Electronics factories glue shield cans, connectors and edges on to panels that pass down a production line. Much of this is still done by hand or on stand-alone machines, which means extra handling and uneven beads. They need an inline five-axis glue dispenser with two heads. It stands in the line, takes each panel from the machine before it, lays glue on two like parts at once and passes the panel on. Some beads run along the foot of a wall, so the needles must lean as well as stand upright.

Operators stand beside the running machine, and the openings that panels pass through must not let a hand reach moving parts. The machine works indoors. It must be rolled into place by hand and serviced without taking the line apart.

| Item | Target or limit |
|---|---|
| Volume | 60 a year |
| Build cost | at most €25,000 |
| Width, depth | at most 1,700 and 1,100 mm |
| Height, at the highest line setting | at most 2,100 mm |
| Mass | at most 400 kg |
| Panels | 60 to 300 mm wide, to 300 mm long, 1 to 5 mm thick, to 40 mm tall with parts, to 5 kg |
| Width change, end to end | within 60 s |
| Line height | 870 mm to SMEMA's 965 mm |
| Pitch of paired parts | 65 mm |
| Needle lean | 45° towards any side, to within 10 mm of the panel's edges |
| Load at each needle tip | 0.5 kg |
| Speed between beads | at least 400 mm/s |
| Repeatability | 0.02 mm |
| Glue pressure | 4 bar |
| Supplies on site | 220 V single phase, 2 kW; air at 6 bar |
| Access to moving parts | ISO 13857, ISO 13855 |

The designer's answer:

**1. The panel stays still and the head makes all five motions.** The panel must line up with the neighbouring machines. Moving a 300 mm panel front to back under a fixed head would need 600 mm of clear depth and would take its rails out of line. So three linear axes carry a wrist over a fixed work station: Y front to back, X along the line, Z vertical, then R about the vertical and U for lean. Travels are 450, 476 and 120 mm, with R ±180° and U −30 to 70°.

**2. Two valves share one wrist.** Two wrists would add two motors, two reducers and two drives, which would work against the cost aim. The valves sit side by side, and slots set their pitch from 56 to 76 mm. The price is that both work together only while R holds them in line with the paired parts. On a path where R turns, one valve is lifted 20 mm and the other works alone.

**3. Ball screws, with the lead set by the motors' rated speed.** A toothed belt span of about 200 N/mm would move 0.025 mm for a 5 N change in friction, more than the whole allowance. Ground screws are used instead.
- X has 577 mm of 16 mm thread. With a 13 mm root, one end fixed and one supported, it may turn at 15.1 × 13 / 581² × 10⁷ = 5,815 rpm, which is 80% of its whirling speed.
- A 5 mm lead would need 4,800 rpm at 400 mm/s, but the motors are rated at 3,000 rpm. A 10 mm lead gives 500 mm/s at 3,000 rpm. Y takes the same lead, so that its motor also runs at its rated speed.
- Z is short and takes a 5 mm lead.

**4. What each axis needs and has.** Moving masses and inertias are estimates.

| Axis | Need | Available |
|---|---|---|
| Y | 41 kg × 25 m/s² = 1,025 N in a quick stop; with rotor and screw about 3.3 Nm at the motor | 3.82 Nm peak (× 565 N/Nm = 2,160 N) |
| X | 17 kg × 25 = 425 N; with rotor and screw about 1.7 Nm at the motor | 3.82 Nm peak |
| Z | 10 kg × 9.8 = 98 N to hold | 720 N rated |
| R | 0.022 kg m² × 6.3 rad/s / 0.02 s = 6.9 Nm to stop | 7.6 Nm peak |
| U | (1 kg × 0.14 m + 1.2 kg × 0.10 m) × 9.8 = 2.5 Nm to hold | 5 Nm rated |

R has only 9% in hand on an estimated inertia, which must be worked out from the wrist's final parts; above 0.024 kg m² R's top speed of 360°/s must come down. Z's screw would run back under the head's weight, so its motor has a brake. Angular contact pairs fix each screw at the motor end, and the far end floats.

**5. Y is driven from one side.** A second Y screw, motor and drive would remove yaw but cost another axis. One 20 mm screw stands at x = 508, outside the right rail. With the head at the far end, a quick stop turns the beam with 25 × (24 × 0.508 + 17 × 0.746) = 620 Nm. Blocks 130 mm apart on two size 20 rails take 620 / 0.13 / 2 = 2.4 kN each. A 100 × 50 mm box tube on the beam's back limits the lag of the free end. Some lag remains, and it must be measured.

**6. A stiff aluminium machine inside a plain steel cabinet.** The welded base is 50 × 2.5 mm S235 tube and the hood 30 × 2 mm tube, both with 1.5 mm DC01 skins. Welding distorts them, so six deck pads are faced and tapped after welding. A 16 mm 6061 deck lies on these, and dowelled columns and beds stand on it. The hood touches none of the gantry.

**7. Panels are clamped from below.** Edge belts carry 5 kg. Friction at 0.3 takes 15 N, and the motor gives 1.2 Nm / 0.015 m = 80 N, of which a slip coupling passes on little more than those 15 N. Blades then lift the edges against fixed strips, so the top face is always 7 mm above the belts, whatever the thickness. The rear rail moves on two shafts and two linked 12 × 3 mm lead screws. At 6.5 mm/s the full 300 mm takes 46 s.

**8. The panel openings cannot be closed by sheet metal alone.** A fixed tunnel that keeps an arm 850 mm from X's 238 mm half travel would make the machine 2 × 1,088 = 2,176 mm wide. Instead a 3 mm guard behind each opening leaves a slot of 420 × 105 mm, and a 14 mm light curtain watches it.
- Curtain 10 ms, relay 15 ms, drive input 2 ms and ramp 20 ms make 47 ms.
- 2,000 mm/s × 0.047 s = 94 mm, so the standard's least distance of 100 mm governs.
- Only the rails are blanked. A passing panel therefore holds the gantry still, and transfer adds to cycle time.

**9. Nothing twists at the wrist.** Three drag chains, bent no tighter than 45 mm, follow Y, X and Z. R is a hollow rotary table, and a rotary union with slip rings, its stem in the 28 mm bore, passes six air lines and the wrist's wiring. U is a 50:1 strain wave gearhead with pin stops.

**10. Sixty a year decides the processes.** A €15,000 casting tool would add €250 to each machine in its first year, for one piece. So nearly everything is cut from stock. The exception is the conveyor rail: 2 × 1.5 m × 60 = 180 m a year of one section with a T-slot and belt ledge justifies an extrusion die.

**Making**
- Frames: sawn tube, laser-cut pads, welded and powder coated.
- Skins, doors, guards and brackets: laser cut, folded where needed.
- Deck: routed, then drilled, reamed and tapped.
- Beam, saddle, blocks, housings and wrist: milled 6061, the bearing blocks and most of the wrist black anodised. Rail grooves and screw seats share a set-up where they must be parallel.
- Pulleys, cups, handle posts and blanking posts: turned.
- Bought: servos, drives, screws, guides, reducers, union, valves, cylinders, safety parts, camera, feet and castors.

**Assembly and service**
1. Weld both frames, face the deck pads and coat. Fit castors and feet.
2. Build the electrical and air plates on the bench and lower them in.
3. Bolt down the deck. Add columns, conveyor, then the guards with their curtains.
4. Add beds and Y drive, then beam, saddle, Z slide and wrist.
5. Lay cables and hoses.
6. Lower the hood over the finished machine; its side openings are open at the foot to pass the conveyor. Connect the hood's cables, fit doors and panels, and earth the lower doors.
7. Test earthing and stop circuits, measure stopping time, set the belts' slip coupling, calibrate camera and tips.

The front door, lower doors and rear covers give access in the line; the side covers open on a gap of only 195 mm up to the rails' ends. With the belt motor off, the belt drive's hexagon shaft draws out to the rear to change a belt.

**Check against the brief**
- Volume: met; only the rail section needs a dedicated forming tool.
- Build cost: not costed. One-sided Y drive, one wrist and processes without moulds serve it, but parts and hours must be priced against the €25,000 before release.
- Width and depth: met, 1,500 and 1,000 mm over rails and handle.
- Height: met, 1,800 + 103 = 1,903 mm with belts at 965 mm.
- Mass: met by estimate at 350 kg, to be weighed. Counting only three of the four 130 kg castors, as is usual for uneven floors, they may carry 390 kg; a heavier machine needs stronger ones. At about 3% rolling resistance it takes 350 × 9.8 × 0.03 = 103 N to push, so it can be rolled by hand.
- Panels: met. Width 50 to 350 mm, thickness to 6 mm, height to 45 mm, load 50 N. A 300 mm length lies from x −175 to 125 mm, within X's travel. Beside a wall taller than about 19 mm the needle must lean, since its hub is wider than its tip. An idle valve is lifted at most 20 mm, so single-valve paths must keep it away from taller parts.
- Width change: met, 46 s.
- Line height: met, 862 to 965 mm.
- Part pitch: met, 56 to 76 mm.
- Lean: met at 45°. Travel reaches 6 mm from the front edge, the worst side, and the needle clears the 5 mm clamping lip from about 8 mm inward. At 70° pointing rearward the front 55 mm is out of reach, and pointing towards the exit the trailing 175 + 105 − 238 = 42 mm of a 300 mm panel.
- Tip load: met, 0.5 kg on each, within U's 5 Nm.
- Speed: met, 500 mm/s in X and Y.
- Repeatability: to be tested, above all at the beam's undriven end.
- Glue pressure: met; the regulators reach 5 bar.
- Supplies: met. Motors 1,150 W and the 24 V supply 350 W make 1,500 W, or about 1,900 W drawn at 80% efficiency with everything at its rated load. The 24 V loads in fact add up to 8.25 A, or 198 W, so the draw is (1,150 + 198) / 0.8 = 1,685 W. Air is used at 6 bar.
- Access: missed, since nothing holds the front door and the side panels shut while the gantry coasts. The stopping time behind the curtains is calculated and must be measured. Beside the blanked rails nothing is in hand: if it exceeds 47 ms, the axes' top speed must be cut. The layout keeps at least 100 mm in every pose. Beside a blanked rail a 20 mm gap can go unseen and asks for 94 + 8 × (20 − 14) = 142 mm. With X at 270 mm a tilted or widened head would keep only 120 mm there, so the buffers on the X screw stop it at 270 − 22 = 248 mm, and its working travel ends at 238 mm. A 45° lean at the panel's end needs 165 + 56 = 221 mm. The right needle, which would need 226 + 28 = 254 mm to reach the purge cup squarely, goes there with R at −20° and the left valve lifted clear of the conveyor's front support. The right tip, 51 mm ahead of R's axis, then needs 226 + 28 cos 20° − 51 sin 20° = 235 mm. Behind a broken curtain the clamps (84 N), board stop (62 N) and valve lifts (27 N) would keep their power, so the curtain relay also cuts the supply of their air valves. This lets the panel go, and springs of at most 20 N raise the valves; the time that the air takes to leave must be measured. The stop is up again for each panel, since a 300 mm panel that has cleared the entry curtain still has 541 − 300 + 125 = 366 mm to run; the controller lets the next one in only when the exit curtain is clear. The belts (80 N rated, 160 N peak at the motor) must run on for a passing panel, so a coupling that slips at about 0.25 Nm / 0.015 m = 17 N, just above the 15 N for 5 kg, drives them. Its setting must be found by test. Opening the front door or a side panel cuts the drives' torque at once, and X, Y, R and U, which have no brakes, then coast; nothing holds the door shut until they rest, so that time must be measured too. Locks on the door and both side panels must hold them shut for that long. Their type, their seats in the hood and the circuit that releases them once the axes rest have still to be worked out. The roof's exhaust collar has a 96 mm bore close above the gantry, so a grille with 10 mm square openings is welded under it and guards it even without a duct. ISO 13857 asks for 25 mm behind such openings, and the gantry stays 88 mm below.

**Where a hand still meets moving parts**

The locks under Access are not in the model that follows. They hold up its release, since operators stand beside the running machine.

design.py (build123d, millimetres) builds the pieces and their assembly, and ends with product, the parts list, where each made piece names the folder of its shop programs. Its other words: bodies: what moves as one, the first standing still; joins: how the copies of a body hold; joints: a tree, each at 0 in the pose drawn; stops: copies that meet at the end of a range; loops: pins that close a linkage; couples: gears, screws, belts and cables; springs: their two ends; cables: drawn only; order: each copy with the way it comes from, and how far; show: about six seconds of the product at work; carries: the load of its use; yearly: how many are made in a year; spec: the ratings, loads, sizes and flows of such a product; drives: what moves each axis; tools: tool points with their payload. Part 1 of 7:

FILE: design.py
"""Inline five-axis dual-head glue dispenser: gantry Y, X, Z, wrist R, U, two needle valves and an edge-belt conveyor in a steel cabinet."""
import math
from contextlib import contextmanager
from functools import cache
from types import SimpleNamespace as Sizes

from build123d import *


RIGHT, LEFT, REAR, FRONT, UP, DOWN = (1, 0, 0), (-1, 0, 0), (0, 1, 0), (0, -1, 0), (0, 0, 1), (0, 0, -1)
CUT = Mode.SUBTRACT


def grid(across, along, about=(0, 0)):
    """The corners of a rectangle; two points if one side is 0."""
    return [(about[0] + u, about[1] + v) for u in sorted({-across / 2, across / 2}) for v in sorted({-along / 2, along / 2})]


def circle_of(d, angles):
    return [(d / 2 * math.cos(math.radians(a)), d / 2 * math.sin(math.radians(a))) for a in angles]


def row(count, pitch, about=0):
    return [about + (k - (count - 1) / 2) * pitch for k in range(count)]


def shifted(points, *centres):
    return [(c[0] + u, c[1] + v) for c in centres for u, v in points]


# ---- Fasteners and fits
PITCH = {3: 0.5, 4: 0.7, 5: 0.8, 6: 1, 8: 1.25, 10: 1.5, 16: 2}
CLEAR = {3: 3.4, 4: 4.5, 5: 5.5, 6: 6.6, 8: 9, 10: 11}  # ISO 273 medium
CAP_HEAD = {3: 5.5, 4: 7, 5: 8.5, 6: 10, 8: 13, 10: 16}  # ISO 4762
HEX_KEY = {3: 2.5, 4: 3, 5: 4, 6: 5, 8: 6, 10: 8}
NUT = {4: (7, 3.2), 5: (8, 4.7), 6: (10, 5.2), 16: (24, 14.8)}  # ISO 4032: across flats, height
SHOULDER = Sizes(d=6, long=10, m=5, thread=8)  # ISO 7379
RIVET_NUT = {4: (6, 10), 6: (9, 14)}  # hole, length
STOP_NUT_HIGH, WASHER, TOOTHED_WASHER = 5, (6.4, 12, 1.6), 0.6  # ISO 10511 M4; ISO 7089 M6; DIN 6798
DOWEL = Sizes(d=5, long=12, seat=8, big=6, big_long=24)  # ISO 2338
CIRCLIP_T = 1  # DIN 471, 10 to 17
LEAD_IN, PRESS, SLIP, BEARING_FIT = 0.5, 0.02, 0.03, 0.008
DIAGONALS = (45, 135, 225, 315)

# ---- Cabinet
WIDTH, UNDERSIDE, SEAM, ROOF = 1110, 115, 700, 1794
DEPTH = 918
SKIN, WRAP, SEAM_GAP = 1.5, 20, 3
SIDE, BACK = WIDTH / 2, DEPTH / 2
IN_X, IN_Y = SIDE - SKIN, BACK - SKIN
BASE_TUBE, HOOD_TUBE = Sizes(w=50, wall=2.5, r=4), Sizes(w=30, wall=2, r=3)
BASE_X, BASE_Y = IN_X - BASE_TUBE.w / 2, IN_Y - BASE_TUBE.w / 2
HOOD_X, HOOD_Y = IN_X - HOOD_TUBE.w / 2, IN_Y - HOOD_TUBE.w / 2
BASE_LONG, BASE_CROSS = 2 * BASE_X - BASE_TUBE.w, 2 * BASE_Y - BASE_TUBE.w
HOOD_LONG, HOOD_CROSS = 2 * HOOD_X - HOOD_TUBE.w, 2 * HOOD_Y - HOOD_TUBE.w
LOW_RAIL, TOP_RAIL, FLOOR = UNDERSIDE + BASE_TUBE.w / 2, SEAM - BASE_TUBE.w / 2, UNDERSIDE + BASE_TUBE.w
HOOD_HIGH = ROOF - SKIN - SEAM
HOOD_BOLTS, HOOD_BOLT_HOLE = row(3, 400), 8.5  # wide holes take up the scatter of two weldments
FOOT_PAD = Sizes(x=422, y=395, long=226, wide=110, t=10)
FOOT_X, CASTOR_X = 494, 368
FOOT_HIGH, FOOT_THREAD = 220, 180  # the studs still fill their pads with the belts raised to SMEMA's 965
CASTOR_HOLES, CASTOR_TRAIL, CASTOR_AXLE = grid(61.5, 51.5), 30, -62.5
CASTOR_TURNS = (75, 90, 170, 120)
UPRIGHT = Sizes(x=450, bolts=405, wide=40, t=5, z=(FLOOR + SKIN, SEAM - BASE_TUBE.w))

DOOR = Sizes(x=-149, wide=718, low=885, deep=18, gap=1, lap=18)
WINDOW = Sizes(wide=515, high=562, z=1341, r=20, t=5, lap=25)
WINDOW_STUDS = [(x, z) for x in row(2, WINDOW.wide + WINDOW.lap) for z in row(3, 260, WINDOW.z)]
HANDLE = Sizes(d=35, wall=6, long=714, z=940, off=42, posts=row(2, 610), post=20, flat=1)
HINGE = Sizes(long=700, knuckle=6, leaf=1.2, screws=row(5, 160), door_screw=10)
HINGE_Y, HINGE_Z = -BACK - DOOR.gap / 2, ROOF + HINGE.knuckle / 2
DOOR_FACE = -BACK - DOOR.gap - DOOR.deep
DOORWAY = DOOR.wide - 2 * DOOR.lap
DOOR_MAGNET = Sizes(x=-377, back=10, holes=grid(22, 0))
DOOR_SWITCH = Sizes(at=(DOOR_MAGNET.x, DOOR.low - 4), window=(30, 10), holes=grid(44, 0), t=12)  # it looks through the steel skin
EARTH_STUD, FRAME_EARTHS = (150, DOOR.low + DOOR.lap / 2), (222, 252)  # the stud's bare head lies behind the door's lap
GAS = Sizes(frame=(14, -82), door=(100, -275), long=285, stroke=100, tube=162, rise=11, thread=10, pad=12, lug=3, rib=(19, 470))  # ball centres from the hinge (back, up)
STRUT_SHUT, STRUT_ARMS = math.dist(GAS.frame, GAS.door), (math.hypot(*GAS.frame), math.hypot(*GAS.door))
DEAD_CENTRE = Vector(GAS.frame).get_angle(Vector(GAS.door))
DOOR_SWING = round(DEAD_CENTRE + math.degrees(math.acos((math.hypot(*STRUT_ARMS) ** 2 - GAS.long ** 2) / (2 * math.prod(STRUT_ARMS)))), 2)
LOWER_DOOR = Sizes(opening=980, z=411, high=442, gap=2, deep=22, pivot=(14, 12), swing=106)
LOWER_WIDE, LOWER_HIGH = LOWER_DOOR.opening / 2 - 1.5 * LOWER_DOOR.gap, LOWER_DOOR.high - 2 * LOWER_DOOR.gap
PIVOT_X, PIVOT_Y = LOWER_DOOR.opening / 2 - LOWER_DOOR.gap - LOWER_DOOR.pivot[0], -BACK + LOWER_DOOR.pivot[1]
PIVOT_SPACER, PIVOT_LUG, PIVOT_PLAY = 6, 8, 1
LATCH = Sizes(x=52, z=LOWER_DOOR.z, wide=28, high=88, cut=(22, 80), spindle=28, screws=grid(0, 30, (0, -10)))
CONTROL = Sizes(x=391, z=1324, wide=239, high=448, t=2)
CONTROL_STUDS = grid(200, CONTROL.high + 20)
SCREEN = Sizes(at=(0, 116), wide=216, high=166, cut=(192, 138), glass=(156, 92), deep=32, screws=grid(150, 0))
ROCKER_AT, START_AT, RESET_AT, STOP_AT, ALARM_AT, USB_AT = (-64, -13), (-64, -74), (-64, -132), (64, -13), (64, -74), (42, -193)
BUTTON_HOLE, LAMP_HOLE, ROCKER_CUT, USB_CUT = 22.3, 16.2, (22, 30), (20, 9)  # IEC 60947-5-1 holes
PENDANT_REST = Sizes(at=(325, 968), long=100, high=18, t=14, holes=grid(70, 0))
TUNNEL = Sizes(y=(-330, 150), z=(735, 947))
RECESS = Sizes(wide=780, top=318, deep=45)
SIDE_PANEL, SIDE_HATCH = Sizes(wide=780, high=720, at=(0, 1365)), Sizes(wide=780, high=244, at=(0, 514))
SIDE_WINDOW = Sizes(wide=600, high=530, at=(0, -10), t=6, lap=15)
PULL = Sizes(x=row(2, 280), cut=(90, 26), deep=16, rim=4)
PANEL_SWITCH = Sizes(z=1650, magnet=364, switch=382, wide=14, long=40, t=9, holes=grid(0, 28))  # either side of the opening's upright edge
REAR_PANEL, REAR_HATCH = Sizes(wide=960, high=900, at=(0, 1275)), Sizes(wide=780, high=440, at=(90, 411))
PANEL_LAP, LOCK_DROP, LOCK_HOLE, CLINCH_HOLE = 16, 54, 19.2, 5.4
HOOK = Sizes(long=SIDE_PANEL.wide - 2 * PANEL_LAP - 0.6, flat=25, leg=16, angle=25, seat=3.9)
FAN = Sizes(at=(-220, 243), size=120, deep=25, holes=grid(105, 105))
ISOLATOR_AT, GLAND_AT, AIR_INLET_AT, LINE_SOCKETS = (-420, 590), (-420, 240), (-360, 320), grid(60, 0, (-400, 450))  # as seen from behind
INLET_BOX = Sizes(at=(-400, 417), wide=130, high=436, deep=22)
EXHAUST = Sizes(at=(0, 300), d=100, wall=2, long=40, proud=5, mesh=10)
LAMP = Sizes(at=(-149, -250), long=500, holes=grid(480, 0))

# ---- Deck and gantry
DECK = Sizes(wide=1030, deep=848, t=16, sink=9, pad=10, pad_bolts=grid(0, 50))
DECK_TOP = SEAM + DECK.pad + DECK.t
TRUNK_HOLE, PANEL_HOLE, CONVEYOR_HOLE, CABLE_HOLE = (-365, 375), (250, -385), (100, 215), (84, 36)
GROMMET_WALL, DECK_EARTH = 2, (120, -378)
Y_AXIS_Z, Y_TO_X, X_TO_Z, Z_TO_R, R_TO_U, U_TO_TIP = 1190, 100, 90, 90, 110, 130
Y_SCREW_X, Y_RAIL_X, X_AXIS_Y, Z_MID, R_FACE = 508, 450, 110, 1363.5, 1125
X_AXIS_Z, Z_AXIS_Y = Y_AXIS_Z + Y_TO_X, X_AXIS_Y - X_TO_Z
R_AXIS_Y, U_AXIS_Z = Z_AXIS_Y - Z_TO_R, R_FACE - R_TO_U
CENTRE_HEIGHT, RAIL_SEAT, RAIL_PITCH = 31, 1, 60
GUIDE_15 = Sizes(w=15, h=15, m=4, sink=5.3, top=28, gap=4.3, wide=34, long=61.4, steel=39.4, holes=grid(26, 26), deep=6, grams=180)  # HGH15
GUIDE_20 = Sizes(w=20, h=17.5, m=5, sink=8.5, top=30, gap=4.6, wide=44, long=77.5, steel=50.5, holes=grid(36, 32), deep=7, grams=300)  # HGH20
# DIN 69051 nuts; bearings as bore, outside, width
SCREW_16 = Sizes(d=16, body=28, flange=48, flats=40, bolts=circle_of(38, DIAGONALS), m=5, end=10, pair="7001", fixed=(12, 28, 8), single="6000", loose=(10, 26, 8), groove=9.6, housing=54, feet=grid(42, 24))
SCREW_20 = Sizes(d=20, body=36, flange=58, flats=44, bolts=circle_of(47, DIAGONALS), m=6, end=12, pair="7002", fixed=(15, 32, 9), single="6002", loose=(15, 32, 9), groove=14.3, housing=62, feet=grid(50, 24))
FRAME_60 = Sizes(w=60, spigot=50, bolts=circle_of(70, DIAGONALS), m=4, flange=7, shaft=30)  # 60 mm servo flange
FRAME_40 = Sizes(w=40, spigot=30, bolts=circle_of(45, DIAGONALS), m=3, flange=6, shaft=25)  # 40 mm servo flange
SERVO_400 = Sizes(watts=400, frame=FRAME_60, long=99, shaft=14, rated=1.27, peak=3.82)
SERVO_200 = Sizes(watts=200, frame=FRAME_60, long=116, shaft=11, rated=0.64, peak=1.91)
SERVO_100 = Sizes(watts=100, frame=FRAME_40, long=92, shaft=8, rated=0.32, peak=0.95)
SERVO_50 = Sizes(watts=50, frame=FRAME_40, long=72, shaft=8, rated=0.16, peak=0.48)
Y = Sizes(name="Y", travel=450, overrun=10, lead=10, nut=60, screw=SCREW_20, servo=SERVO_400, reach=40, guide=GUIDE_20, rail=680, gauge=2 * Y_RAIL_X, blocks=130, speed=500)
X = Sizes(name="X", travel=476, overrun=10, lead=10, nut=57, screw=SCREW_16, servo=SERVO_400, reach=44, guide=GUIDE_15, rail=760, gauge=98, blocks=66, speed=500)
Z = Sizes(name="Z", travel=120, overrun=3, lead=5, nut=52, screw=SCREW_16, servo=SERVO_200, reach=29, guide=GUIDE_15, rail=280, gauge=100, blocks=80, speed=300)
SLIDES, SCREW_EFFICIENCY = (Y, X, Z), 0.9
NUT_FLANGE, NUT_FLOAT, HOUSING_LONG, BUFFER, BLOCK_LIP = 10, 0.5, 40, 8, 4
LIMIT_TRIP = 1  # past the working travel; the drive then has the rest of the overrun to brake in before the nut meets its buffer
END_ROOM = BLOCK_LIP + BUFFER
BLOCK = Sizes(wide=62, top=24, long=20, bolts=48, dowels=28, sink=20)
CAP = Sizes(w=40, t=4, nip=0.2, bolts=grid(30, 30))
JOURNAL, DRIVE_END, COUPLING, MOTOR_FACE = 31, 47, (-70, -33), -85
MOUNT = Sizes(t=14, long=46, foot=12, bolts=grid(BLOCK.bolts, 16, (0, 30)), dowels=grid(BLOCK.dowels, 0, (0, 30)))
COVER = Sizes(wide=28, t=2, bolts=16)
BED = Sizes(t=30, sink=9, y=(-390, 454), left=(-30, 37), right=(-30, 90), drive_end=420)
BED_TOP = Y_AXIS_Z - CENTRE_HEIGHT
COLUMN = Sizes(y=(-354, 260), t=60, foot=140, foot_t=20, root=80, head=64, bolts=grid(36, 114), dowels=grid(0, 114), top_bolts=grid(40, 40), top_dowel=[(-20, 0)])
DECK_PADS_Y = (COLUMN.y[0], sum(COLUMN.y) / 2, COLUMN.y[1])  # under each column, and half way between
DECK_PADS = [(x, y) for x in row(2, 2 * UPRIGHT.x) for y in DECK_PADS_Y]
DECK_BOLTS = shifted(DECK.pad_bolts, *DECK_PADS)
COLUMN_HIGH = BED_TOP - BED.t - DECK_TOP
BEAM = Sizes(long=1084, high=120, web=15, channel=66, bolts=grid(32, 36), dowels=grid(0, 36))
STIFFENER = Sizes(long=940, deep=50, high=100, wall=3, bolts=[(x, z) for x in row(6, 176) for z in row(2, 72)])
SADDLE = Sizes(wide=140, sink=8, z=(1221.5, 1554), pins=grid(X.blocks, 0, (0, (X.gauge + X.guide.wide + DOWEL.d) / 2)))
SADDLE_BACK, SADDLE_FRONT = X_AXIS_Y - X.reach, Z_AXIS_Y + CENTRE_HEIGHT
SADDLE_T = SADDLE_BACK - SADDLE_FRONT
X_RAIL_Y = SADDLE_BACK + GUIDE_15.top
BEAM_FACE, BEAM_BACK = X_RAIL_Y - RAIL_SEAT - X_AXIS_Y, CENTRE_HEIGHT + BEAM.web  # from the X screw
BEAM_Y, Y_NUT_Y = X_AXIS_Y + 15, X_AXIS_Y + 7
BEAM_FOOT = Sizes(wide=50, long=190, t=19, ahead=11, shoulder=4, z=BED_TOP - RAIL_SEAT + GUIDE_20.top, sink=24)
Y_GUIDE_Y = BEAM_Y - BEAM_FOOT.ahead
BEAM_FOOT_HIGH = X_AXIS_Z - BEAM.high / 2 - BEAM_FOOT.z
SLIDE = Sizes(wide=140, sink=5, t=12, top=Z_MID + 65)
SLIDE_BACK = Z_AXIS_Y - Z.reach
SLIDE_FRONT = SLIDE_BACK - SLIDE.t
RISER = CENTRE_HEIGHT + Z.reach + RAIL_SEAT - GUIDE_15.top
SENSOR = Sizes(long=28, wide=12, high=7, eye=17, sink=3.5, gap=1.5, flag=24, home=60, tail=6, lead=12)
LIMIT_AT = LIMIT_TRIP + SENSOR.flag / 2
Y_SENSORS, X_SENSORS, Z_SENSORS = [[v - SENSOR.eye for v in (-a.travel / 2 - LIMIT_AT, a.travel / 2 - SENSOR.home, a.travel / 2 + LIMIT_AT)] for a in SLIDES]  # limit, home, limit
Y_SENSOR_X, X_SENSOR_Y, FLAG_HOLES, Z_FLAG_X = 31, BEAM_FACE + 9, grid(14, 0), 60
HUB_HOLES, HUB_HIGH = grid(44, 0), 18
Y_HUB_AT, X_HUB_AT, Z_HUB_AT, HEAD_HUB_AT = (-370, 280), (-150, 25), (0, 1543), (-36, 1265)
CHAIN = Sizes(r=45, wide=58, high=24, wall=3.5, bar=2.5, link=30, tail=26, holes=grid(0, 30), shoe=5)
Y_CHAIN, X_CHAIN = Sizes(r=CHAIN.r, fixed=7, moving=6, x=-513), Sizes(r=CHAIN.r, fixed=8, moving=7)
CABLE_CLAMP = Sizes(on_tray=260, on_beam=(-400, -130), holes=grid(28, 0))
TRAY = Sizes(y=(-375, 300), wide=66, t=2, bolt_drop=18)
Z_CHAIN = Sizes(r=(SADDLE_BACK - SLIDE_FRONT + TRAY.t + CHAIN.shoe) / 2, fixed=3, moving=4, x=-101, bend=1300)
X_BRACKET_HOLES, Z_BRACKET_HOLES, Z_ARM_HOLES = grid(30, 0, (0, 1486)), grid(0, 16, (-36, 1413)), grid(0, 16, (-52, Z_MID + 4))
CHAIN_RISE = 2 * CHAIN.r + CHAIN.high + CHAIN.shoe  # from the face under its fixed end to the face over its moving end
TRAY_TOP, X_CHAIN_TOP = X_AXIS_Z - BEAM.high / 2 - CHAIN_RISE, X_AXIS_Z + BEAM.high / 2 + CHAIN_RISE
CHAIN_LAG = 1.5 * CHAIN.link + CHAIN.tail / 2  # from the moving end's screws to the fixed end's, at mid travel
Y_CHAIN_ANCHOR, X_CHAIN_ANCHOR = BEAM_Y + CHAIN_LAG, -CHAIN_LAG
Z_CHAIN_ANCHOR, Z_CHAIN_SHOE = Z_CHAIN.bend + Z_CHAIN.fixed * CHAIN.link + CHAIN.tail / 2, Z_CHAIN.bend + (Z_CHAIN.moving - 0.5) * CHAIN.link

# ---- Head, about the output face of R
SHELF = Sizes(z=(9, 21), sink=6, nose=-50, bolts=row(2, 48))
SHELF_BACK = SLIDE_FRONT - R_AXIS_Y
GUSSET = Sizes(x=60, t=10, long=85, high=80, bolts=(22, 58))
TABLE = Sizes(w=90, flange=8, pilot=62, out=56, bore=28, motor=-44, pad=61, ratio=10, bolts=grid(76, 76), out_bolts=circle_of(46, (30, 150, 210, 330)))
UNION = Sizes(d=45, z=(46, 190), tether=1.5, holes=grid(72, 0), screw_z=-4.5, glue=(92, 103), leads=circle_of(24, DIAGONALS))
HEAD_MANIFOLD = Sizes(at=(34, 130), wide=40, high=46, deep=24, holes=grid(0, 56), port_x=14, ports=row(4, 11))
CAMERA = Sizes(x=-20, z=-2, w=29, body=(38, 80), holes=grid(20, 0, (0, 59)), filter=25.5, spigot=2.5, light=10)  # its lens' front, from the U axis
LASER = Sizes(x=48, z=-12, wide=23, deep=38, high=48, holes=grid(0, 18, (0, 33)))  # its window, from the U axis
CAMERA_POST = Sizes(y=(38, 46), z=(5, 75), bolts=grid(0, 30, (8, 50)))
SENSOR_SCREWS = shifted(CAMERA.holes, (CAMERA.x, CAMERA.z)) + shifted(LASER.holes, (LASER.x, LASER.z))
SLIDE_BOLTS = [(x, sum(SHELF.z) / 2) for x in SHELF.bolts] + [(x, SHELF.z[1] + z) for x in row(2, 2 * GUSSET.x) for z in GUSSET.bolts]
SHELF_BOLTS = [(x, SHELF_BACK - y) for x in row(2, 2 * GUSSET.x) for y in GUSSET.bolts]
YOKE = Sizes(d=86, t=10, x=(2, 14), r=39, window=42, window_low=55, groove=1.5, sink=5.5, bolts=grid(0, 67, (8, 0)))
R_SENSOR_AT, R_TARGET_AT, U_SENSOR_AT = (-37, -9), (-35, 8), (17, 44)
MAGNET = Sizes(pocket=4.1, t=3)
WRIST_WAYS, WRIST_CORES = circle_of(20, row(9, 40, 90)), circle_of(6, (240, 120, 0))  # on the union's stem: three hoses, three leads, three hoses; U power, U encoder, camera
GEARHEAD = Sizes(flange=74, t=7, pilot=54, out=45, face=21.5, motor=-29, ratio=50, bolts=circle_of(64, row(8, 45)), out_bolts=circle_of(34, row(6, 60)))
U_RANGE, U_STOP_PINS, STOP_PIN = (-30, 70), circle_of(64, (-138, 2)), Sizes(d=5, long=30, lead=0.8)  # ISO 8734
CHEEK = Sizes(t=12, r=26, tail=(-7, 9), bolts=grid(0, 14), sink=3)
VALVE = Sizes(pitch=56, y=-51, w=26, tip=-10, mount=62, inlet=34, air=76, port=19, spring=(86, 106), top=134, holes=grid(18, 0), stroke=1)
VALVE_DROP = VALVE.mount - VALVE.tip - U_TO_TIP
SYRINGE = Sizes(d=25.4, bore=22.6, off=34, top=168, port=11, turn=45)
HOLDER = Sizes(t=6, high=20, screw_y=26, ear=7)
VALVE_LIFT = Sizes(w=28, t=17, base=8.5, guide=12, body=(-34, 20), table=(-26, 4), stroke=20, holes=grid(20, 14))
BAR = Sizes(x=(-66, 42), high=28, t=8, slot=20)

# ---- Conveyor: y from the board's edge inward, z from the belt's top
RAIL_LONG, BELT_TOP = 1500, 862
RAIL = Sizes(y=(-21, -4), z=(-49, 7), slot_z=-16, slot=(2, 7), guide_under=0.2, ledge=2.3, ledge_end=46, flare=(15, 3))  # the flare is SMEMA's lead-in
HOLD_DOWN = Sizes(long=260, t=2, lip=5, ramp=12, angle=15, holes=[(x, -10) for x in row(4, 70)])  # work up to 6 thick passes under it
EYE_BRACKET = Sizes(x=675, wide=38, z=(-27, 63), t=2, holes=grid(20, 0), clip_z=14, eye_in=26)
BOARD_EDGE, WIDTH_SET, WIDTH_RANGE = -245, 200, (50, 350)
BELT = Sizes(y=(-2, 3), t=1)  # SMEMA edge support 3 mm
PULLEY = Sizes(d=30, rim=31.6, y=(-3.7, 5.7), groove=(-2.5, 3.5), hub=17.012, hex=10)
IDLER = Sizes(bearing=(4, 13, 5), washer=(4.3, 9, 0.8), spacer=(4.2, 6.5, 0.8), seat=12.95, shoulder=11, take_up=(2, 8))  # the entry idler moves out and in by so much
IDLER_BACK = RAIL.y[1] + IDLER.washer[2] + IDLER.spacer[2]
IDLER_FACE = IDLER_BACK + IDLER.bearing[2]
DRIVE_AT = (220, -92)
IDLERS = [(RAIL_LONG / 2 - 18, -16), (DRIVE_AT[0] + 33, -40), (DRIVE_AT[0] - 33, -40), (18 - RAIL_LONG / 2, -16)]
SUPPORT = Sizes(x=row(2, 660), wide=90, t=14, foot=126, foot_t=12, z=DRIVE_AT[1], shaft=-22, screw=22, bolts=grid(111, 0), nuts=row(2, 60), end_y=425)
HANGER = Sizes(wide=44, t=10, top=-4, nuts=row(2, 26), bearing=(17, 30, 7))
KEEPER = Sizes(washer=(4.3, 12, 1), holes=circle_of(39, DIAGONALS[::2]))  # ISO 7093 M4 washers over the outer ring of the hanger's bearing
HUB_GROOVE = Sizes(d=16.2, wide=1.1, y=RAIL.y[0] - HANGER.bearing[2])  # DIN 471 17 x 1, behind its inner ring
GUIDE_SHAFT, LINEAR_BUSH, BUSH_SCREWS, COLLAR = 16, (28, 37), grid(0, 38), 10
WIDTH_SCREW = Sizes(d=12, lead=3, journal=8, nose=34, tail=36, nut=20, bolts=grid(0, 30), pulley=22.2)
LIFT = Sizes(z=(-124, -76), plate=-56, piston=-90, stroke=(-8.5, 1.5), holes=grid(34, 0, (0, -100)), blade=220, blade_holes=grid(24, 0, (0, -12.5)))  # the blade can rise to 0.1 under the hold-down strip
BOARD = Sizes(long=250, t=1.6, can=36, cans=grid(VALVE.pitch, 110))
STOP = Sizes(x=BOARD.long / 2 + 5, y=24.5, top=-96, high=52, sink=20, piston=36, rod=86, stroke=30, holes=circle_of(22, (45, 225)), bolts=grid(88, 0, (-20, 0)), eye=-45, eye_top=-58)  # let down, the finger is 25 under the belts
BELT_MOTOR = Sizes(y=450, long=110, t=3, spigot=25, holes=circle_of(35, DIAGONALS), bolts=grid(56, 0, (0, -18)))
SERVICE = Sizes(x=-170, long=170, z=-48, t=2, y=-53, cups=(-56, 0), sensor=56, nuts=row(2, 56), holes=grid(24, 0))
WIDTH_THREAD, WIDTH_BELT_Y = (RAIL.y[0] + 2.1, SUPPORT.end_y - 2.1), RAIL.y[0] - SUPPORT.t - 9
WIDTH_MOTOR_AT, WIDTH_HOME_AT = (SUPPORT.x[1] + SUPPORT.screw, 482), (SUPPORT.x[1] - SENSOR.eye, WIDTH_RANGE[1] - RAIL.y[0] + SUPPORT.t - 2)
FINGER = Sizes(d=10, long=15, thread=8)
CUP = Sizes(d=38, high=46, bore=32, deep=30, liner=0.5)
HEX_SHAFT = (RAIL.y[0] - HANGER.t, BELT_MOTOR.y - 24)
DECK_Z = DECK_TOP - BELT_TOP
GUARD = Sizes(gap=2, y=-60, lap=15, t=3, foot=65, lip=25, bolts=row(4, 160), dowels=row(2, 320), bolts_in=48)  # it stands on the deck, that gap behind each tunnel
GUARD_X = IN_X - GUARD.gap
PASSAGE = Sizes(wide=420, z=(-60, 45))  # the guard's slot: both rails at any width
CURTAIN = Sizes(long=460, high=32, deep=15, set_back=1, lens=(8, 1), holes=grid(484, 0), socket=(220, 0), plug=(10, 12))
CURTAIN_AT = grid(0, PASSAGE.z[1] - PASSAGE.z[0] + 2 * CURTAIN.set_back + CURTAIN.high, (0, BELT_TOP + sum(PASSAGE.z) / 2))  # emitter, receiver
BLANKING = Sizes(d=BELT.y[1] - RAIL.y[0], high=32, ramp=3)  # as wide as a rail with its belt
BLANKING_AT = grid(2 * (GUARD_X - GUARD.t) - CURTAIN.deep, 0, (0, RAIL.y[0] + BLANKING.d / 2))

# ---- Electrical and air plates: x across as seen from their doors, then height
PLATE_T, PLATE_WIDE, CABLE_SHELF = 4, 840, 619
ELECTRIC = Sizes(y=-100, z=(180, 610), bolts=(192, 598))
AIR = Sizes(y=250, z=(330, 490), bolts=(350, 470))
DRIVES_AT, DRIVE_HOLES = [(x, 490) for x in row(5, 60, -240)], grid(0, 164)
DRIVE_DEEP, DRIVE_PLUGS = 130, [(-8, -45), (-8, 15), (9, 15)]  # motor, encoder, command
CONTROLLER_AT, CONTROLLER_HOLES = (20, 470), grid(174, 0)
COMPUTER_AT, COMPUTER_HOLES = (330, 490), grid(0, 164)
PCB = Sizes(at=(184, 470), wide=136, high=80, t=1.6, holes=grid(126, 70), standoff=10, supply=-46, control=16, guarded=36, head=-18, manifold=24, dump=50)
FILTER_AT, FILTER_HOLES = (380, 270), grid(0, 104)
SUPPLY_AT, SUPPLY_HOLES = (-270, 260), grid(229, 0)
DIN_AT, DIN_LONG, DIN_HOLES = (90, 270), 420, grid(400, 0)
CURTAIN_RELAY_X, BREAKER_X, CONTACTORS_X, RELAY_X, BRAKE_RELAY_X, TERMINALS_X = 282, 250, (200, 150), 110, 80, -10
DUCT = Sizes(z=360, long=830, wide=40, high=40, slot=20, holes=grid(780, 0), gaps=(50, 70, 130, 210, 350, 390))
AIR_UNIT_AT, MANIFOLD_AT, REGULATORS_AT = (-240, 410), (20, 410), [(200, 410), (290, 410)]
AIR_UNIT_HOLES, MANIFOLD_HOLES, REGULATOR_HOLES = grid(80, 0, (0, 32)), grid(84, 0), grid(64, 0)
MANIFOLD_PORTS, MANIFOLD_WIDE, REGULATOR = row(3, 20), 68, Sizes(w=50, deep=92)
BOWL = Sizes(out=26, drop=95)
DRAIN_AT, DRAIN_HOLE = (-AIR_UNIT_AT[0], AIR.y + PLATE_T + BOWL.out), 8
TAB = 3  # feet of bought units
UNIT_SCREWS = shifted(DRIVE_HOLES, *DRIVES_AT) + shifted(CONTROLLER_HOLES, CONTROLLER_AT) + shifted(COMPUTER_HOLES, COMPUTER_AT) + shifted(FILTER_HOLES, FILTER_AT) + shifted(SUPPLY_HOLES, SUPPLY_AT)
RAIL_AND_DUCT_SCREWS = shifted(DIN_HOLES, DIN_AT) + shifted(DUCT.holes, (0, DUCT.z))
AIR_SCREWS = shifted(AIR_UNIT_HOLES, AIR_UNIT_AT) + shifted(MANIFOLD_HOLES, MANIFOLD_AT) + shifted(REGULATOR_HOLES, *REGULATORS_AT)


def plate_bolts(plate):
    return [(x, z) for x in row(2, 2 * UPRIGHT.bolts) for z in plate.bolts]


# ---- Features
def at(point=(0, 0, 0), z=UP, x=None):
    """A place with its z, and its x, pointing those ways."""
    return Location(Plane(point, x_dir=x or (REAR if abs(z[0]) > 0.9 else RIGHT), z_dir=z))


def on(way, level, points=((0, 0),)):
    """Places on a face that looks that way; the points are its other two coordinates."""
    k = [abs(v) for v in way].index(1)
    return [at((*p[:k], level, *p[k:]), way) for p in points]


def span(size):
    return sorted(size) if isinstance(size, (tuple, list)) else (-size / 2, size / 2)


def block(x, y, z, mode=Mode.ADD):
    """A box from spans, or from sizes about the origin."""
    spans = [span(s) for s in (x, y, z)]
    with Locations(tuple(s[0] for s in spans)):
        Box(*(s[1] - s[0] for s in spans), align=Align.MIN, mode=mode)


def rod(d, z, places=(Location(),), mode=Mode.ADD):
    low, high = span(z)
    with Locations(*[p * Pos(0, 0, (low + high) / 2) for p in places]):
        Cylinder(d / 2, high - low, mode=mode)


def pad(wide, high, r, z, points=((0, 0),), mode=Mode.ADD, plane=Plane.XY):
    """Rectangles with corners of radius r, slots if r is half the width, extruded over the span z."""
    low, top = span(z)
    with BuildSketch(plane.offset(low)) as outline:
        with Locations(*points):
            if 2 * r >= min(wide, high):
                SlotOverall(max(wide, high), min(wide, high), rotation=90 * (high > wide))
            elif r:
                RectangleRounded(wide, high, r)
            else:
                Rectangle(wide, high)
    extrude(outline.sketch, top - low, dir=plane.z_dir, mode=mode)


def prism(corners, z, plane=Plane.XY, mode=Mode.ADD):
    """A polygon extruded over the span z; a third number rounds that corner."""
    low, top = span(z)
    with BuildSketch(plane.offset(low)) as outline:
        with BuildLine():
            Polyline(*[c[:2] for c in corners], close=True)
        make_face()
        for u, v, r in (c for c in corners if len(c) == 3):
            fillet(outline.vertices().sort_by_distance((u, v, 0))[0], r)
    extrude(outline.sketch, top - low, dir=plane.z_dir, mode=mode)


def mirrored(half):
    return [*half, *[(-c[0], *c[1:]) for c in reversed(half)]]


def hexagon(flats, z, mode=Mode.ADD):
    prism(circle_of(flats / math.cos(math.radians(30)), range(0, 360, 60)), z, mode=mode)


def turned(*profile, mode=Mode.ADD):
    """A profile of (diameter, z) revolved about z."""
    with BuildSketch(Plane.XZ) as half:
        with BuildLine():
            Polyline(*[(d / 2, z) for d, z in profile], close=True)
        make_face()
    revolve(half.sketch, Axis.Z, mode=mode)


def drill(places, d, depth):
    rod(d, (-depth, 0), places, CUT)


def tap(places, m, depth):
    """Blind tapped holes; the tap drill runs on for three pitches."""
    drill(places, m, depth)
    drill(places, m - PITCH[m], depth + 3 * PITCH[m])


def counterbore(places, m, depth, sink):
    drill(places, CLEAR[m], depth)
    drill(places, CAP_HEAD[m] + 1, sink)


def seat(places, d, depth):
    """An H7 bore with its lead-in."""
    drill(places, d, depth)
    with Locations(*[p * Pos(0, 0, -LEAD_IN / 2) for p in places]):
        Cone(d / 2, d / 2 + LEAD_IN, LEAD_IN, mode=CUT)


def sheet(x, y, t, left=0, right=0, bottom=0, top=0, angle=90):
    """Sheet with its face on z = 0 and flanges of those heights folded to -z, inside radius t; x and y are outside sizes."""
    (x0, x1), (y0, y1), r = span(x), span(y), 2 * t
    x0, x1, y0, y1 = x0 + r * bool(left), x1 - r * bool(right), y0 + r * bool(bottom), y1 - r * bool(top)
    block((x0, x1), (y0, y1), (-t, 0))
    for high, corner, out, long in ((left, (x0, y0), LEFT, y1 - y0), (right, (x1, y1), RIGHT, y1 - y0), (bottom, (x1, y0), FRONT, x1 - x0), (top, (x0, y1), REAR, x1 - x0)):
        if high:
            along = Vector(out).cross(Vector(UP))
            with BuildSketch(Plane(corner, x_dir=out, z_dir=along)) as section:
                with BuildLine():
                    outer, inner = CenterArc((0, -r), r, 90, -angle), CenterArc((0, -r), t, 90, -angle)
                    leg = Vector(high - r, 0).rotate(Axis.Z, -angle)
                    Polyline(outer @ 1, outer @ 1 + leg, inner @ 1 + leg, inner @ 1)
                    Line(outer @ 0, inner @ 0)
                make_face()
            extrude(section.sketch, long, dir=along)


def tube(section, long):
    pad(section.w, section.w, section.r, long, plane=Plane.YZ)
    pad(section.w - 2 * section.wall, section.w - 2 * section.wall, section.r - section.wall, long, plane=Plane.YZ, mode=CUT)


def opening(panel):
    pad(panel.wide - 2 * PANEL_LAP, panel.high - 2 * PANEL_LAP, 1, (-SKIN, 0), [panel.at], CUT)
    if panel in (REAR_PANEL, REAR_HATCH):
        drill(on(UP, 0, shifted(panel_screws(panel), panel.at)), CLINCH_HOLE, SKIN)


def panel_screws(panel):
    return [(x, z) for x in row(2, panel.wide - PANEL_LAP) for z in row(3, panel.high / 2 - 30)]


# ---- Base cabinet
@cache
def make_base_post():
    with BuildPart() as piece:
        tube(BASE_TUBE, SEAM - UNDERSIDE)
    return piece.part


@cache
def make_base_low_rail():
    with BuildPart() as piece:
        tube(BASE_TUBE, BASE_LONG)
    return piece.part


@cache
def make_base_top_rail():
    with BuildPart() as piece:
        tube(BASE_TUBE, BASE_LONG)
        seat(on(UP, BASE_TUBE.w / 2, [(x, HOOD_Y - BASE_Y) for x in HOOD_BOLTS]), RIVET_NUT[6][0], BASE_TUBE.wall)
    return piece.part


@cache
def make_base_cross_rail():
    with BuildPart() as piece:
        tube(BASE_TUBE, BASE_CROSS)
    return piece.part


@cache
def make_deck_bearer():
    with BuildPart() as piece:
        tube(BASE_TUBE, BASE_CROSS)
        drill(on(UP, BASE_TUBE.w / 2, [(y, 0) for x, y in DECK_BOLTS if x > 0]), 8, BASE_TUBE.wall)  # in line with the pads' holes
    return piece.part


@cache
def make_foot_pad():
    with BuildPart() as piece:
        pad(FOOT_PAD.long, FOOT_PAD.wide, 6, (0, FOOT_PAD.t))
        drill(on(DOWN, 0, [(FOOT_X - FOOT_PAD.x, 0)]), 16, FOOT_PAD.t)
        drill(on(DOWN, 0, shifted(CASTOR_HOLES, (CASTOR_X - FOOT_PAD.x, 0))), 8, FOOT_PAD.t)
    return piece.part


@cache
def make_deck_pad():
    """All six are faced to one plane on the welded base."""
    with BuildPart() as piece:
        pad(36, 80, 4, (0, DECK.pad))
        drill(on(UP, DECK.pad, DECK.pad_bolts), 8, DECK.pad)
    return piece.part


@cache
def make_plate_upright():
    with BuildPart() as piece:
        inboard = UPRIGHT.x - UPRIGHT.bolts
        block((-5, inboard + 12), UPRIGHT.z, UPRIGHT.t)
        drill(on(UP, UPRIGHT.t / 2, [(inboard, z) for z in ELECTRIC.bolts + AIR.bolts + FRAME_EARTHS]), 5, UPRIGHT.t)
    return piece.part


@cache
def make_cable_shelf():
    with BuildPart() as piece:
        sheet(PLATE_WIDE, (ELECTRIC.y + UPRIGHT.t, AIR.y - UPRIGHT.t), SKIN, bottom=15, top=15)
    return piece.part


@cache
def make_door_mullion():
    with BuildPart() as piece:
        sheet(UPRIGHT.wide, UPRIGHT.z, UPRIGHT.t)
    return piece.part


@cache
def make_pivot_lug():
    with BuildPart() as piece:
        block((-10, BASE_LONG / 2 - PIVOT_X), 18, PIVOT_LUG)
        drill(on(UP, PIVOT_LUG / 2), SHOULDER.m, PIVOT_LUG)
    return piece.part


@cache
def make_floor():
    with BuildPart() as piece:
        sheet(BASE_LONG - 2, DEPTH - 2 * LOWER_DOOR.deep + 10, SKIN)
        pad(40, 24, 6, (-SKIN, 0), grid(2 * FOOT_X + 16, 2 * FOOT_PAD.y), CUT)  # room for the feet's studs
        drill(on(UP, 0, [DRAIN_AT]), DRAIN_HOLE, SKIN)
    return piece.part


@cache
def make_vent_panel():
    with BuildPart() as piece:
        sheet(BASE_CROSS - 2, (FLOOR, RECESS.top + 6), SKIN, top=RECESS.deep - SKIN)
        pad(90, 6, 3, (-SKIN, 0), [(x, z) for x in (FAN.at[0], -FAN.at[0]) for z in row(9, 11, FAN.at[1])], CUT)
        drill(on(UP, 0, shifted(FAN.holes, FAN.at)), CLEAR[4], SKIN)
    return piece.part


@cache
def make_base_front():
    with BuildPart() as piece:
        sheet(WIDTH, (UNDERSIDE, SEAM), SKIN, left=WRAP, right=WRAP)
        pad(LOWER_DOOR.opening, LOWER_DOOR.high, 1, (-SKIN, 0), [(0, LOWER_DOOR.z)], CUT)
    return piece.part


@cache
def make_base_rear():
    with BuildPart() as piece:
        sheet(WIDTH, (UNDERSIDE, SEAM), SKIN, left=WRAP, right=WRAP)
        opening(REAR_HATCH)
        pad(INLET_BOX.wide - 4 * SKIN, INLET_BOX.high - 4 * SKIN, 1, (-SKIN, 0), [INLET_BOX.at], CUT)
    return piece.part


@cache
def make_inlet_box():
    """Sinks the isolator and the inlets behind the rear skin; drawn as seen from inside."""
    with BuildPart() as piece:
        sheet(INLET_BOX.wide, INLET_BOX.high, SKIN, *[INLET_BOX.deep] * 4)
        for points, hole in (([ISOLATOR_AT], BUTTON_HOLE), ([GLAND_AT, AIR_INLET_AT, *LINE_SOCKETS], LAMP_HOLE)):
            drill(on(UP, 0, [(INLET_BOX.at[0] - x, z - INLET_BOX.at[1]) for x, z in points]), hole, SKIN)
    return piece.part


@cache
def make_base_side():
    """A tongue closes the foot of the hood's notch, so that the hood drops over the finished conveyor."""
    with BuildPart() as piece:
        sheet(DEPTH - 2 * WRAP - 1, (UNDERSIDE, SEAM), SKIN)
        sheet((TUNNEL.y[0] + 1, TUNNEL.y[1] - 1), (SEAM, TUNNEL.z[0]), SKIN)
        pad(RECESS.wide, 2 * (RECESS.top - UNDERSIDE), 6, (-SKIN, 0), [(0, UNDERSIDE)], CUT)
        opening(SIDE_HATCH)
    return piece.part


@cache
def make_lower_door():
    with BuildPart() as piece:
        sheet(LOWER_WIDE, LOWER_HIGH, SKIN, *[LOWER_DOOR.deep] * 4)
        pad(*LATCH.cut, LATCH.cut[0] / 2, (-SKIN, 0), [(LATCH.x - (LOWER_WIDE + LOWER_DOOR.gap) / 2, 0)], CUT)
        drill(on(REAR, LOWER_HIGH / 2, [(LOWER_WIDE / 2 - LOWER_DOOR.pivot[0], -LOWER_DOOR.pivot[1])]), SHOULDER.d + 0.3, LOWER_HIGH)
        drill(on(RIGHT, LOWER_WIDE / 2, [(0, -LOWER_DOOR.pivot[1])]), 5, SKIN)  # earth stud
    return piece.part


def lock_points(panel):
    return [(x, panel.high / 2 - LOCK_DROP) for x in row(1 if panel is SIDE_HATCH else 2, 500)]


def pull_points(panel):
    return [(x, panel.high / 2 - LOCK_DROP) for x in PULL.x]


def service_panel(panel, fixings=lock_points, hole=LOCK_HOLE):
    pad(panel.wide, panel.high, 6, (0, SKIN))
    drill(on(UP, SKIN, fixings(panel)), hole, SKIN)
    if fixings is lock_points:
        pad(*PULL.cut, 3, (0, SKIN), pull_points(panel), CUT)


@cache
def make_side_hatch():
    with BuildPart() as piece:
        service_panel(SIDE_HATCH)
    return piece.part


@cache
def make_rear_hatch():
    with BuildPart() as piece:
        service_panel(REAR_HATCH, panel_screws, CLEAR[4])
    return piece.part


@cache
def make_rear_panel():
    with BuildPart() as piece:
        service_panel(REAR_PANEL, panel_screws, CLEAR[4])
    return piece.part


@cache
def make_side_panel():
    with BuildPart() as piece:
        service_panel(SIDE_PANEL)
        pad(SIDE_WINDOW.wide, SIDE_WINDOW.high, WINDOW.r, (0, SKIN), [SIDE_WINDOW.at], CUT)
        drill(on(UP, SKIN, shifted(PANEL_SWITCH.holes, (PANEL_SWITCH.magnet, PANEL_SWITCH.z - SIDE_PANEL.at[1]))), 4, SKIN)
    return piece.part


@cache
def make_side_window():
    """It lies on the outside of its panel, so that a push seats it, 14.5 clear of the beam."""
    with BuildPart() as piece:
        pad(SIDE_WINDOW.wide + 2 * SIDE_WINDOW.lap, SIDE_WINDOW.high + 2 * SIDE_WINDOW.lap, WINDOW.r + SIDE_WINDOW.lap, (0, SIDE_WINDOW.t))
    return piece.part


@cache
def make_panel_hook():
    """Stiffens a service panel and hooks over the lower edge of its opening."""
    with BuildPart() as piece:
        sheet(HOOK.long, (-2 * SKIN, HOOK.flat), SKIN, bottom=HOOK.leg, angle=HOOK.angle)
    return piece.part


# ---- Hood and main door
@cache
def make_hood_post():
    with BuildPart() as piece:
        tube(HOOD_TUBE, HOOD_HIGH)
    return piece.part


@cache
def make_hood_sill():
    with BuildPart() as piece:
        tube(HOOD_TUBE, HOOD_LONG)
        drill(on(UP, HOOD_TUBE.w / 2, [(x, 0) for x in HOOD_BOLTS]), HOOD_BOLT_HOLE, HOOD_TUBE.w)
        drill(on(UP, HOOD_TUBE.w / 2, [(x, 0) for x in HOOD_BOLTS]), 15, HOOD_TUBE.wall)  # way for screw and washer
    return piece.part


@cache
def make_hood_lintel():
    with BuildPart() as piece:
        tube(HOOD_TUBE, HOOD_LONG)
        seat(on(UP, HOOD_TUBE.w / 2, [(DOOR.x + x, 0) for x in HINGE.screws]), RIVET_NUT[4][0], HOOD_TUBE.wall)
    return piece.part


@cache
def make_hood_rear_rail():
    with BuildPart() as piece:
        tube(HOOD_TUBE, HOOD_LONG)
    return piece.part


@cache
def make_hood_cross_rail():
    with BuildPart() as piece:
        tube(HOOD_TUBE, HOOD_CROSS)
    return piece.part


@cache
def make_door_jamb():
    with BuildPart() as piece:
        tube(HOOD_TUBE, HOOD_HIGH - 2 * HOOD_TUBE.w)
    return piece.part


@cache
def make_strut_pad():
    with BuildPart() as piece:
        pad(20, 40, 3, (0, GAS.pad))
        drill(on(UP, GAS.pad), 6, GAS.pad)
    return piece.part


@cache
def make_hood_front():
    with BuildPart() as piece:
        sheet(WIDTH, (SEAM + SEAM_GAP, ROOF), SKIN, left=WRAP, right=WRAP)
        low, high = DOOR.low + DOOR.lap, ROOF - SKIN - HOOD_TUBE.w
        pad(DOORWAY, high - low, 4, (-SKIN, 0), [(DOOR.x, (low + high) / 2)], CUT)
        pad(CONTROL.wide, CONTROL.high, 4, (-SKIN, 0), [(CONTROL.x, CONTROL.z)], CUT)
        pad(*DOOR_SWITCH.window, 1, (-SKIN, 0), [DOOR_SWITCH.at], CUT)
        drill(on(UP, 0, shifted(CONTROL_STUDS, (CONTROL.x, CONTROL.z)) + shifted(DOOR_SWITCH.holes, DOOR_SWITCH.at)), 4, SKIN)
        drill(on(UP, 0, [EARTH_STUD]), 5, SKIN)
        drill(on(UP, 0, shifted(PENDANT_REST.holes, PENDANT_REST.at)), CLEAR[4], SKIN)
    return piece.part


@cache
def make_hood_rear():
    with BuildPart() as piece:
        sheet(WIDTH, (SEAM + SEAM_GAP, ROOF), SKIN, left=WRAP, right=WRAP)
        opening(REAR_PANEL)
    return piece.part


@cache
def make_hood_side():
    with BuildPart() as piece:
        sheet(DEPTH - 2 * WRAP - 1, (SEAM + SEAM_GAP, ROOF), SKIN)
        pad(TUNNEL.y[1] - TUNNEL.y[0], 2 * (TUNNEL.z[1] - SEAM), 6, (-SKIN, 0), [(sum(TUNNEL.y) / 2, SEAM)], CUT)
        opening(SIDE_PANEL)
        drill(on(UP, 0, shifted(PANEL_SWITCH.holes, *grid(2 * PANEL_SWITCH.switch, 0, (0, PANEL_SWITCH.z)))), 4, SKIN)  # for either hand, under the panel's lap
    return piece.part


@cache
def make_roof():
    with BuildPart() as piece:
        pad(2 * IN_X - 0.6, 2 * IN_Y - 0.6, 3, (-SKIN, 0))
        drill(on(UP, 0, [(DOOR.x + x, -HOOD_Y) for x in HINGE.screws]), 5.5, SKIN)
        drill(on(UP, 0, [EXHAUST.at]), EXHAUST.d + 0.2, SKIN)
        drill(on(UP, 0, shifted(LAMP.holes, LAMP.at)), 4, SKIN)
    return piece.part


@cache
def make_exhaust_collar():
    with BuildPart() as piece:
        rod(EXHAUST.d, (-EXHAUST.long, 0))
        drill(on(UP, 0), EXHAUST.d - 2 * EXHAUST.wall, EXHAUST.long)
    return piece.part


@cache
def make_exhaust_grille():
    """Keeps hands out of the collar's bore, with or without a duct."""
    with BuildPart() as piece:
        rod(EXHAUST.d, (-SKIN, 0))
        pad(EXHAUST.mesh, EXHAUST.mesh, 0, (-SKIN, 0), [(x, y) for x in row(7, EXHAUST.mesh + 2) for y in row(7, EXHAUST.mesh + 2) if math.hypot(x, y) < 40], CUT)
    return piece.part


@cache
def make_main_door():
    with BuildPart() as piece:
        sheet(DOOR.wide, (DOOR.low, ROOF), SKIN, *[DOOR.deep] * 4)
        pad(WINDOW.wide, WINDOW.high, WINDOW.r, (-SKIN, 0), [(0, WINDOW.z)], CUT)
        drill(on(UP, 0, WINDOW_STUDS), 4, SKIN)
        drill(on(UP, 0, [(x, HANDLE.z) for x in HANDLE.posts]), CLEAR[5], SKIN)
        drill(on(REAR, ROOF, [(x, -HINGE.door_screw) for x in HINGE.screws]), CLEAR[4], SKIN)
        drill(on(FRONT, DOOR.low, shifted(DOOR_MAGNET.holes, (DOOR_MAGNET.x - DOOR.x, -DOOR_MAGNET.back))), CLEAR[3], SKIN)
    return piece.part


@cache
def make_window():
    with BuildPart() as piece:
        pad(WINDOW.wide + 2 * WINDOW.lap, WINDOW.high + 2 * WINDOW.lap, 10, (-WINDOW.t, 0))
        drill(on(UP, 0, shifted(WINDOW_STUDS, (0, -WINDOW.z))), 5.5, WINDOW.t)
    return piece.part


@cache
def make_window_strip():
    with BuildPart() as piece:
        pad(20, WINDOW.high, 3, (-SKIN, 0))
        drill(on(UP, 0, [(0, z - WINDOW.z) for x, z in WINDOW_STUDS if x > 0]), CLEAR[4], SKIN)
    return piece.part


@cache
def make_handle_bar():
    """A tube with a tapped flat for each post."""
    with BuildPart() as piece:
        rod(HANDLE.d, HANDLE.long, on(RIGHT, 0))
        rod(HANDLE.d - 2 * HANDLE.wall, HANDLE.long, on(RIGHT, 0), CUT)
        pad(HANDLE.post + 1, HANDLE.d, 0, (HANDLE.d / 2 - HANDLE.flat, HANDLE.d), [(x, 0) for x in HANDLE.posts], CUT)
        drill(on(UP, HANDLE.d / 2, [(x, 0) for x in HANDLE.posts]), 5, HANDLE.d / 2)
    return piece.part


@cache
def make_handle_post():
    with BuildPart() as piece:
        long = HANDLE.off - HANDLE.d / 2 + HANDLE.flat
        turned((CLEAR[5], 0), (HANDLE.post, 0), (HANDLE.post, long - 2), (HANDLE.post - 4, long), (CLEAR[5], long))
    return piece.part


@cache
def make_strut_lug():
    """Its long foot stiffens the door's edge."""
    with BuildPart() as piece:
        reach = HINGE_Y + GAS.door[0] - DOOR_FACE - SKIN
        prism([(reach - 2 * GAS.lug, -60), (reach - 2 * GAS.lug, 60), (-12, 10, 5), (-12, -10, 5)], (-GAS.lug, 0))
        sheet((reach - GAS.rib[0], reach), GAS.rib[1], GAS.lug, right=24)
        drill(on(UP, 0), CLEAR[6], GAS.lug)
    return piece.part

@cache
def make_control_plate():
    with BuildPart() as piece:
        pad(CONTROL.wide + 20, CONTROL.high + 40, 4, (-CONTROL.t, 0))
        for cut, point in ((SCREEN.cut, SCREEN.at), (ROCKER_CUT, ROCKER_AT), (USB_CUT, USB_AT)):
            pad(*cut, 0, (-CONTROL.t, 0), [point], CUT)
        drill(on(UP, 0, [START_AT, STOP_AT]), BUTTON_HOLE, CONTROL.t)
        drill(on(UP, 0, [RESET_AT, ALARM_AT]), LAMP_HOLE, CONTROL.t)
        drill(on(UP, 0, CONTROL_STUDS), CLEAR[4], CONTROL.t)
    return piece.part


@cache
def make_pendant_rest():
    with BuildPart() as piece:
        pad(PENDANT_REST.long, PENDANT_REST.high, PENDANT_REST.high / 2, (0, PENDANT_REST.t))
        tap(on(DOWN, 0, PENDANT_REST.holes), 4, 8)
    return piece.part


# ---- Deck and gantry
def rail_holes(axis, about=0):
    return row(int((axis.rail - 14) // RAIL_PITCH) + 1, RAIL_PITCH, about)


def block_holes(axis):
    """The screws of an axis' four guide blocks: along the rails, then across."""
    return shifted(axis.guide.holes, *grid(axis.blocks, axis.gauge))


def thread_length(axis):
    return axis.travel + axis.nut + 2 * (END_ROOM + axis.overrun)


def nut_middle(axis):
    """From the screw's fixed shoulder to the middle of the nut housing, at mid travel."""
    return END_ROOM + axis.overrun + axis.travel / 2 + NUT_FLANGE + HOUSING_LONG / 2


def block_middles(axis):
    return BLOCK_LIP - BLOCK.long / 2, thread_length(axis) - BLOCK_LIP + BLOCK.long / 2


def drive_holes(axis):
    """Where bearing blocks and motor mount are screwed down: across the screw, then along it from the nut housing's middle."""
    holes = [(x, z) for z in block_middles(axis) for x in row(2, BLOCK.bolts)] + shifted(MOUNT.bolts, (0, MOTOR_FACE))
    return shifted(holes, (0, -nut_middle(axis)))


def drive_dowels(axis):
    """Two dowels each hold the bearing blocks and the motor mount in line with the rails, and take the thrust."""
    holes = [(x, z) for z in block_middles(axis) for x in row(2, BLOCK.dowels)] + shifted(MOUNT.dowels, (0, MOTOR_FACE))
    return shifted(holes, (0, -nut_middle(axis)))


@cache
def make_deck():
    with BuildPart() as piece:
        columns = [(x, y) for x in row(2, Y.gauge) for y in COLUMN.y]
        pad(DECK.wide, DECK.deep, 10, (-DECK.t, 0))
        pad(*CABLE_HOLE, 10, (-DECK.t, 0), [TRUNK_HOLE, PANEL_HOLE, CONVEYOR_HOLE], CUT)
        counterbore(on(UP, 0, DECK_BOLTS), 8, DECK.t, DECK.sink)
        drill(on(UP, 0, shifted(COLUMN.bolts, *columns)), 8, DECK.t)
        seat(on(UP, 0, shifted(COLUMN.dowels, *columns)), DOWEL.big - PRESS, DECK.t)
        supports = [(x, BOARD_EDGE + y) for x in SUPPORT.x for y in (RAIL.y[0] - SUPPORT.t / 2, SUPPORT.end_y + SUPPORT.t / 2)]
        drill(on(UP, 0, shifted(SUPPORT.bolts, *supports) + shifted(STOP.bolts, (STOP.x, BOARD_EDGE + STOP.y))), 5, DECK.t)
        drill(on(UP, 0, shifted(shifted(BELT_MOTOR.bolts, (DRIVE_AT[0], BELT_MOTOR.y), WIDTH_MOTOR_AT), (0, BOARD_EDGE)) + [DECK_EARTH]), 5, DECK.t)
        drill(on(UP, 0, shifted([WIDTH_HOME_AT], (0, BOARD_EDGE))), 3, DECK.t)
        drill(on(UP, 0, shifted(HUB_HOLES, Y_HUB_AT)), 4, DECK.t)
        guards = grid(2 * (GUARD_X - GUARD.bolts_in), 0, (0, GUARD.y))
        drill(on(UP, 0, shifted([(0, y) for y in GUARD.bolts], *guards)), 5, DECK.t)
        seat(on(UP, 0, shifted([(0, y) for y in GUARD.dowels], *guards)), DOWEL.d - PRESS, DECK.t)
    return piece.part


@cache
def make_column():
    with BuildPart() as piece:
        root, head = COLUMN.root / 2, COLUMN.head / 2
        prism(mirrored([(COLUMN.foot / 2, 0), (COLUMN.foot / 2, COLUMN.foot_t), (root, COLUMN.foot_t, 9.5), (head, COLUMN_HIGH)]), COLUMN.t, Plane.YZ)
        for side in (1, -1):
            prism(mirrored([(root - 13, 45, 10), (head - 11, COLUMN_HIGH - 40, 10)]), (side * 8, side * COLUMN.t / 2), Plane.YZ, CUT)
        drill(on(UP, COLUMN.foot_t, COLUMN.bolts), CLEAR[8], COLUMN.foot_t)
        seat(on(DOWN, 0, COLUMN.dowels), DOWEL.big + SLIP, COLUMN.foot_t)
        seat(on(UP, COLUMN_HIGH, COLUMN.top_dowel), DOWEL.big - PRESS, DOWEL.big_long / 2 + 2)
        tap(on(UP, COLUMN_HIGH, COLUMN.top_bolts), 8, 18)
        tap(on(LEFT, -COLUMN.t / 2, [(0, TRAY_TOP - TRAY.bolt_drop - DECK_TOP)]), 5, 12)
    return piece.part


def bed(across, groove):
    """A Y bed about its rail."""
    columns = [(0, y) for y in COLUMN.y]
    block(across, BED.y, (-BED.t, 0))
    block(groove, BED.y, (-RAIL_SEAT, 0), CUT)
    tap(on(UP, -RAIL_SEAT, [(0, y) for y in rail_holes(Y, Y_GUIDE_Y)]), 5, 13)
    counterbore(on(UP, 0, shifted(COLUMN.top_bolts, *columns)), 8, BED.t, BED.sink)
    seat(on(DOWN, -BED.t, shifted(COLUMN.top_dowel, *columns)), DOWEL.big + SLIP, BED.t)


@cache
def make_left_bed():
    """Its groove has play: the rail is tightened as the beam runs along it."""
    with BuildPart() as piece:
        bed(BED.left, Y.guide.w + 1)
        tap(on(UP, 0, [(Y_SENSOR_X, BEAM_Y + y) for y in Y_SENSORS]), 3, 7)
        drill(on(UP, 0, [(Y_SENSOR_X, BEAM_Y + y - SENSOR.tail - SENSOR.lead) for y in Y_SENSORS]), 9, BED.t)  # the sensors' leads
    return piece.part
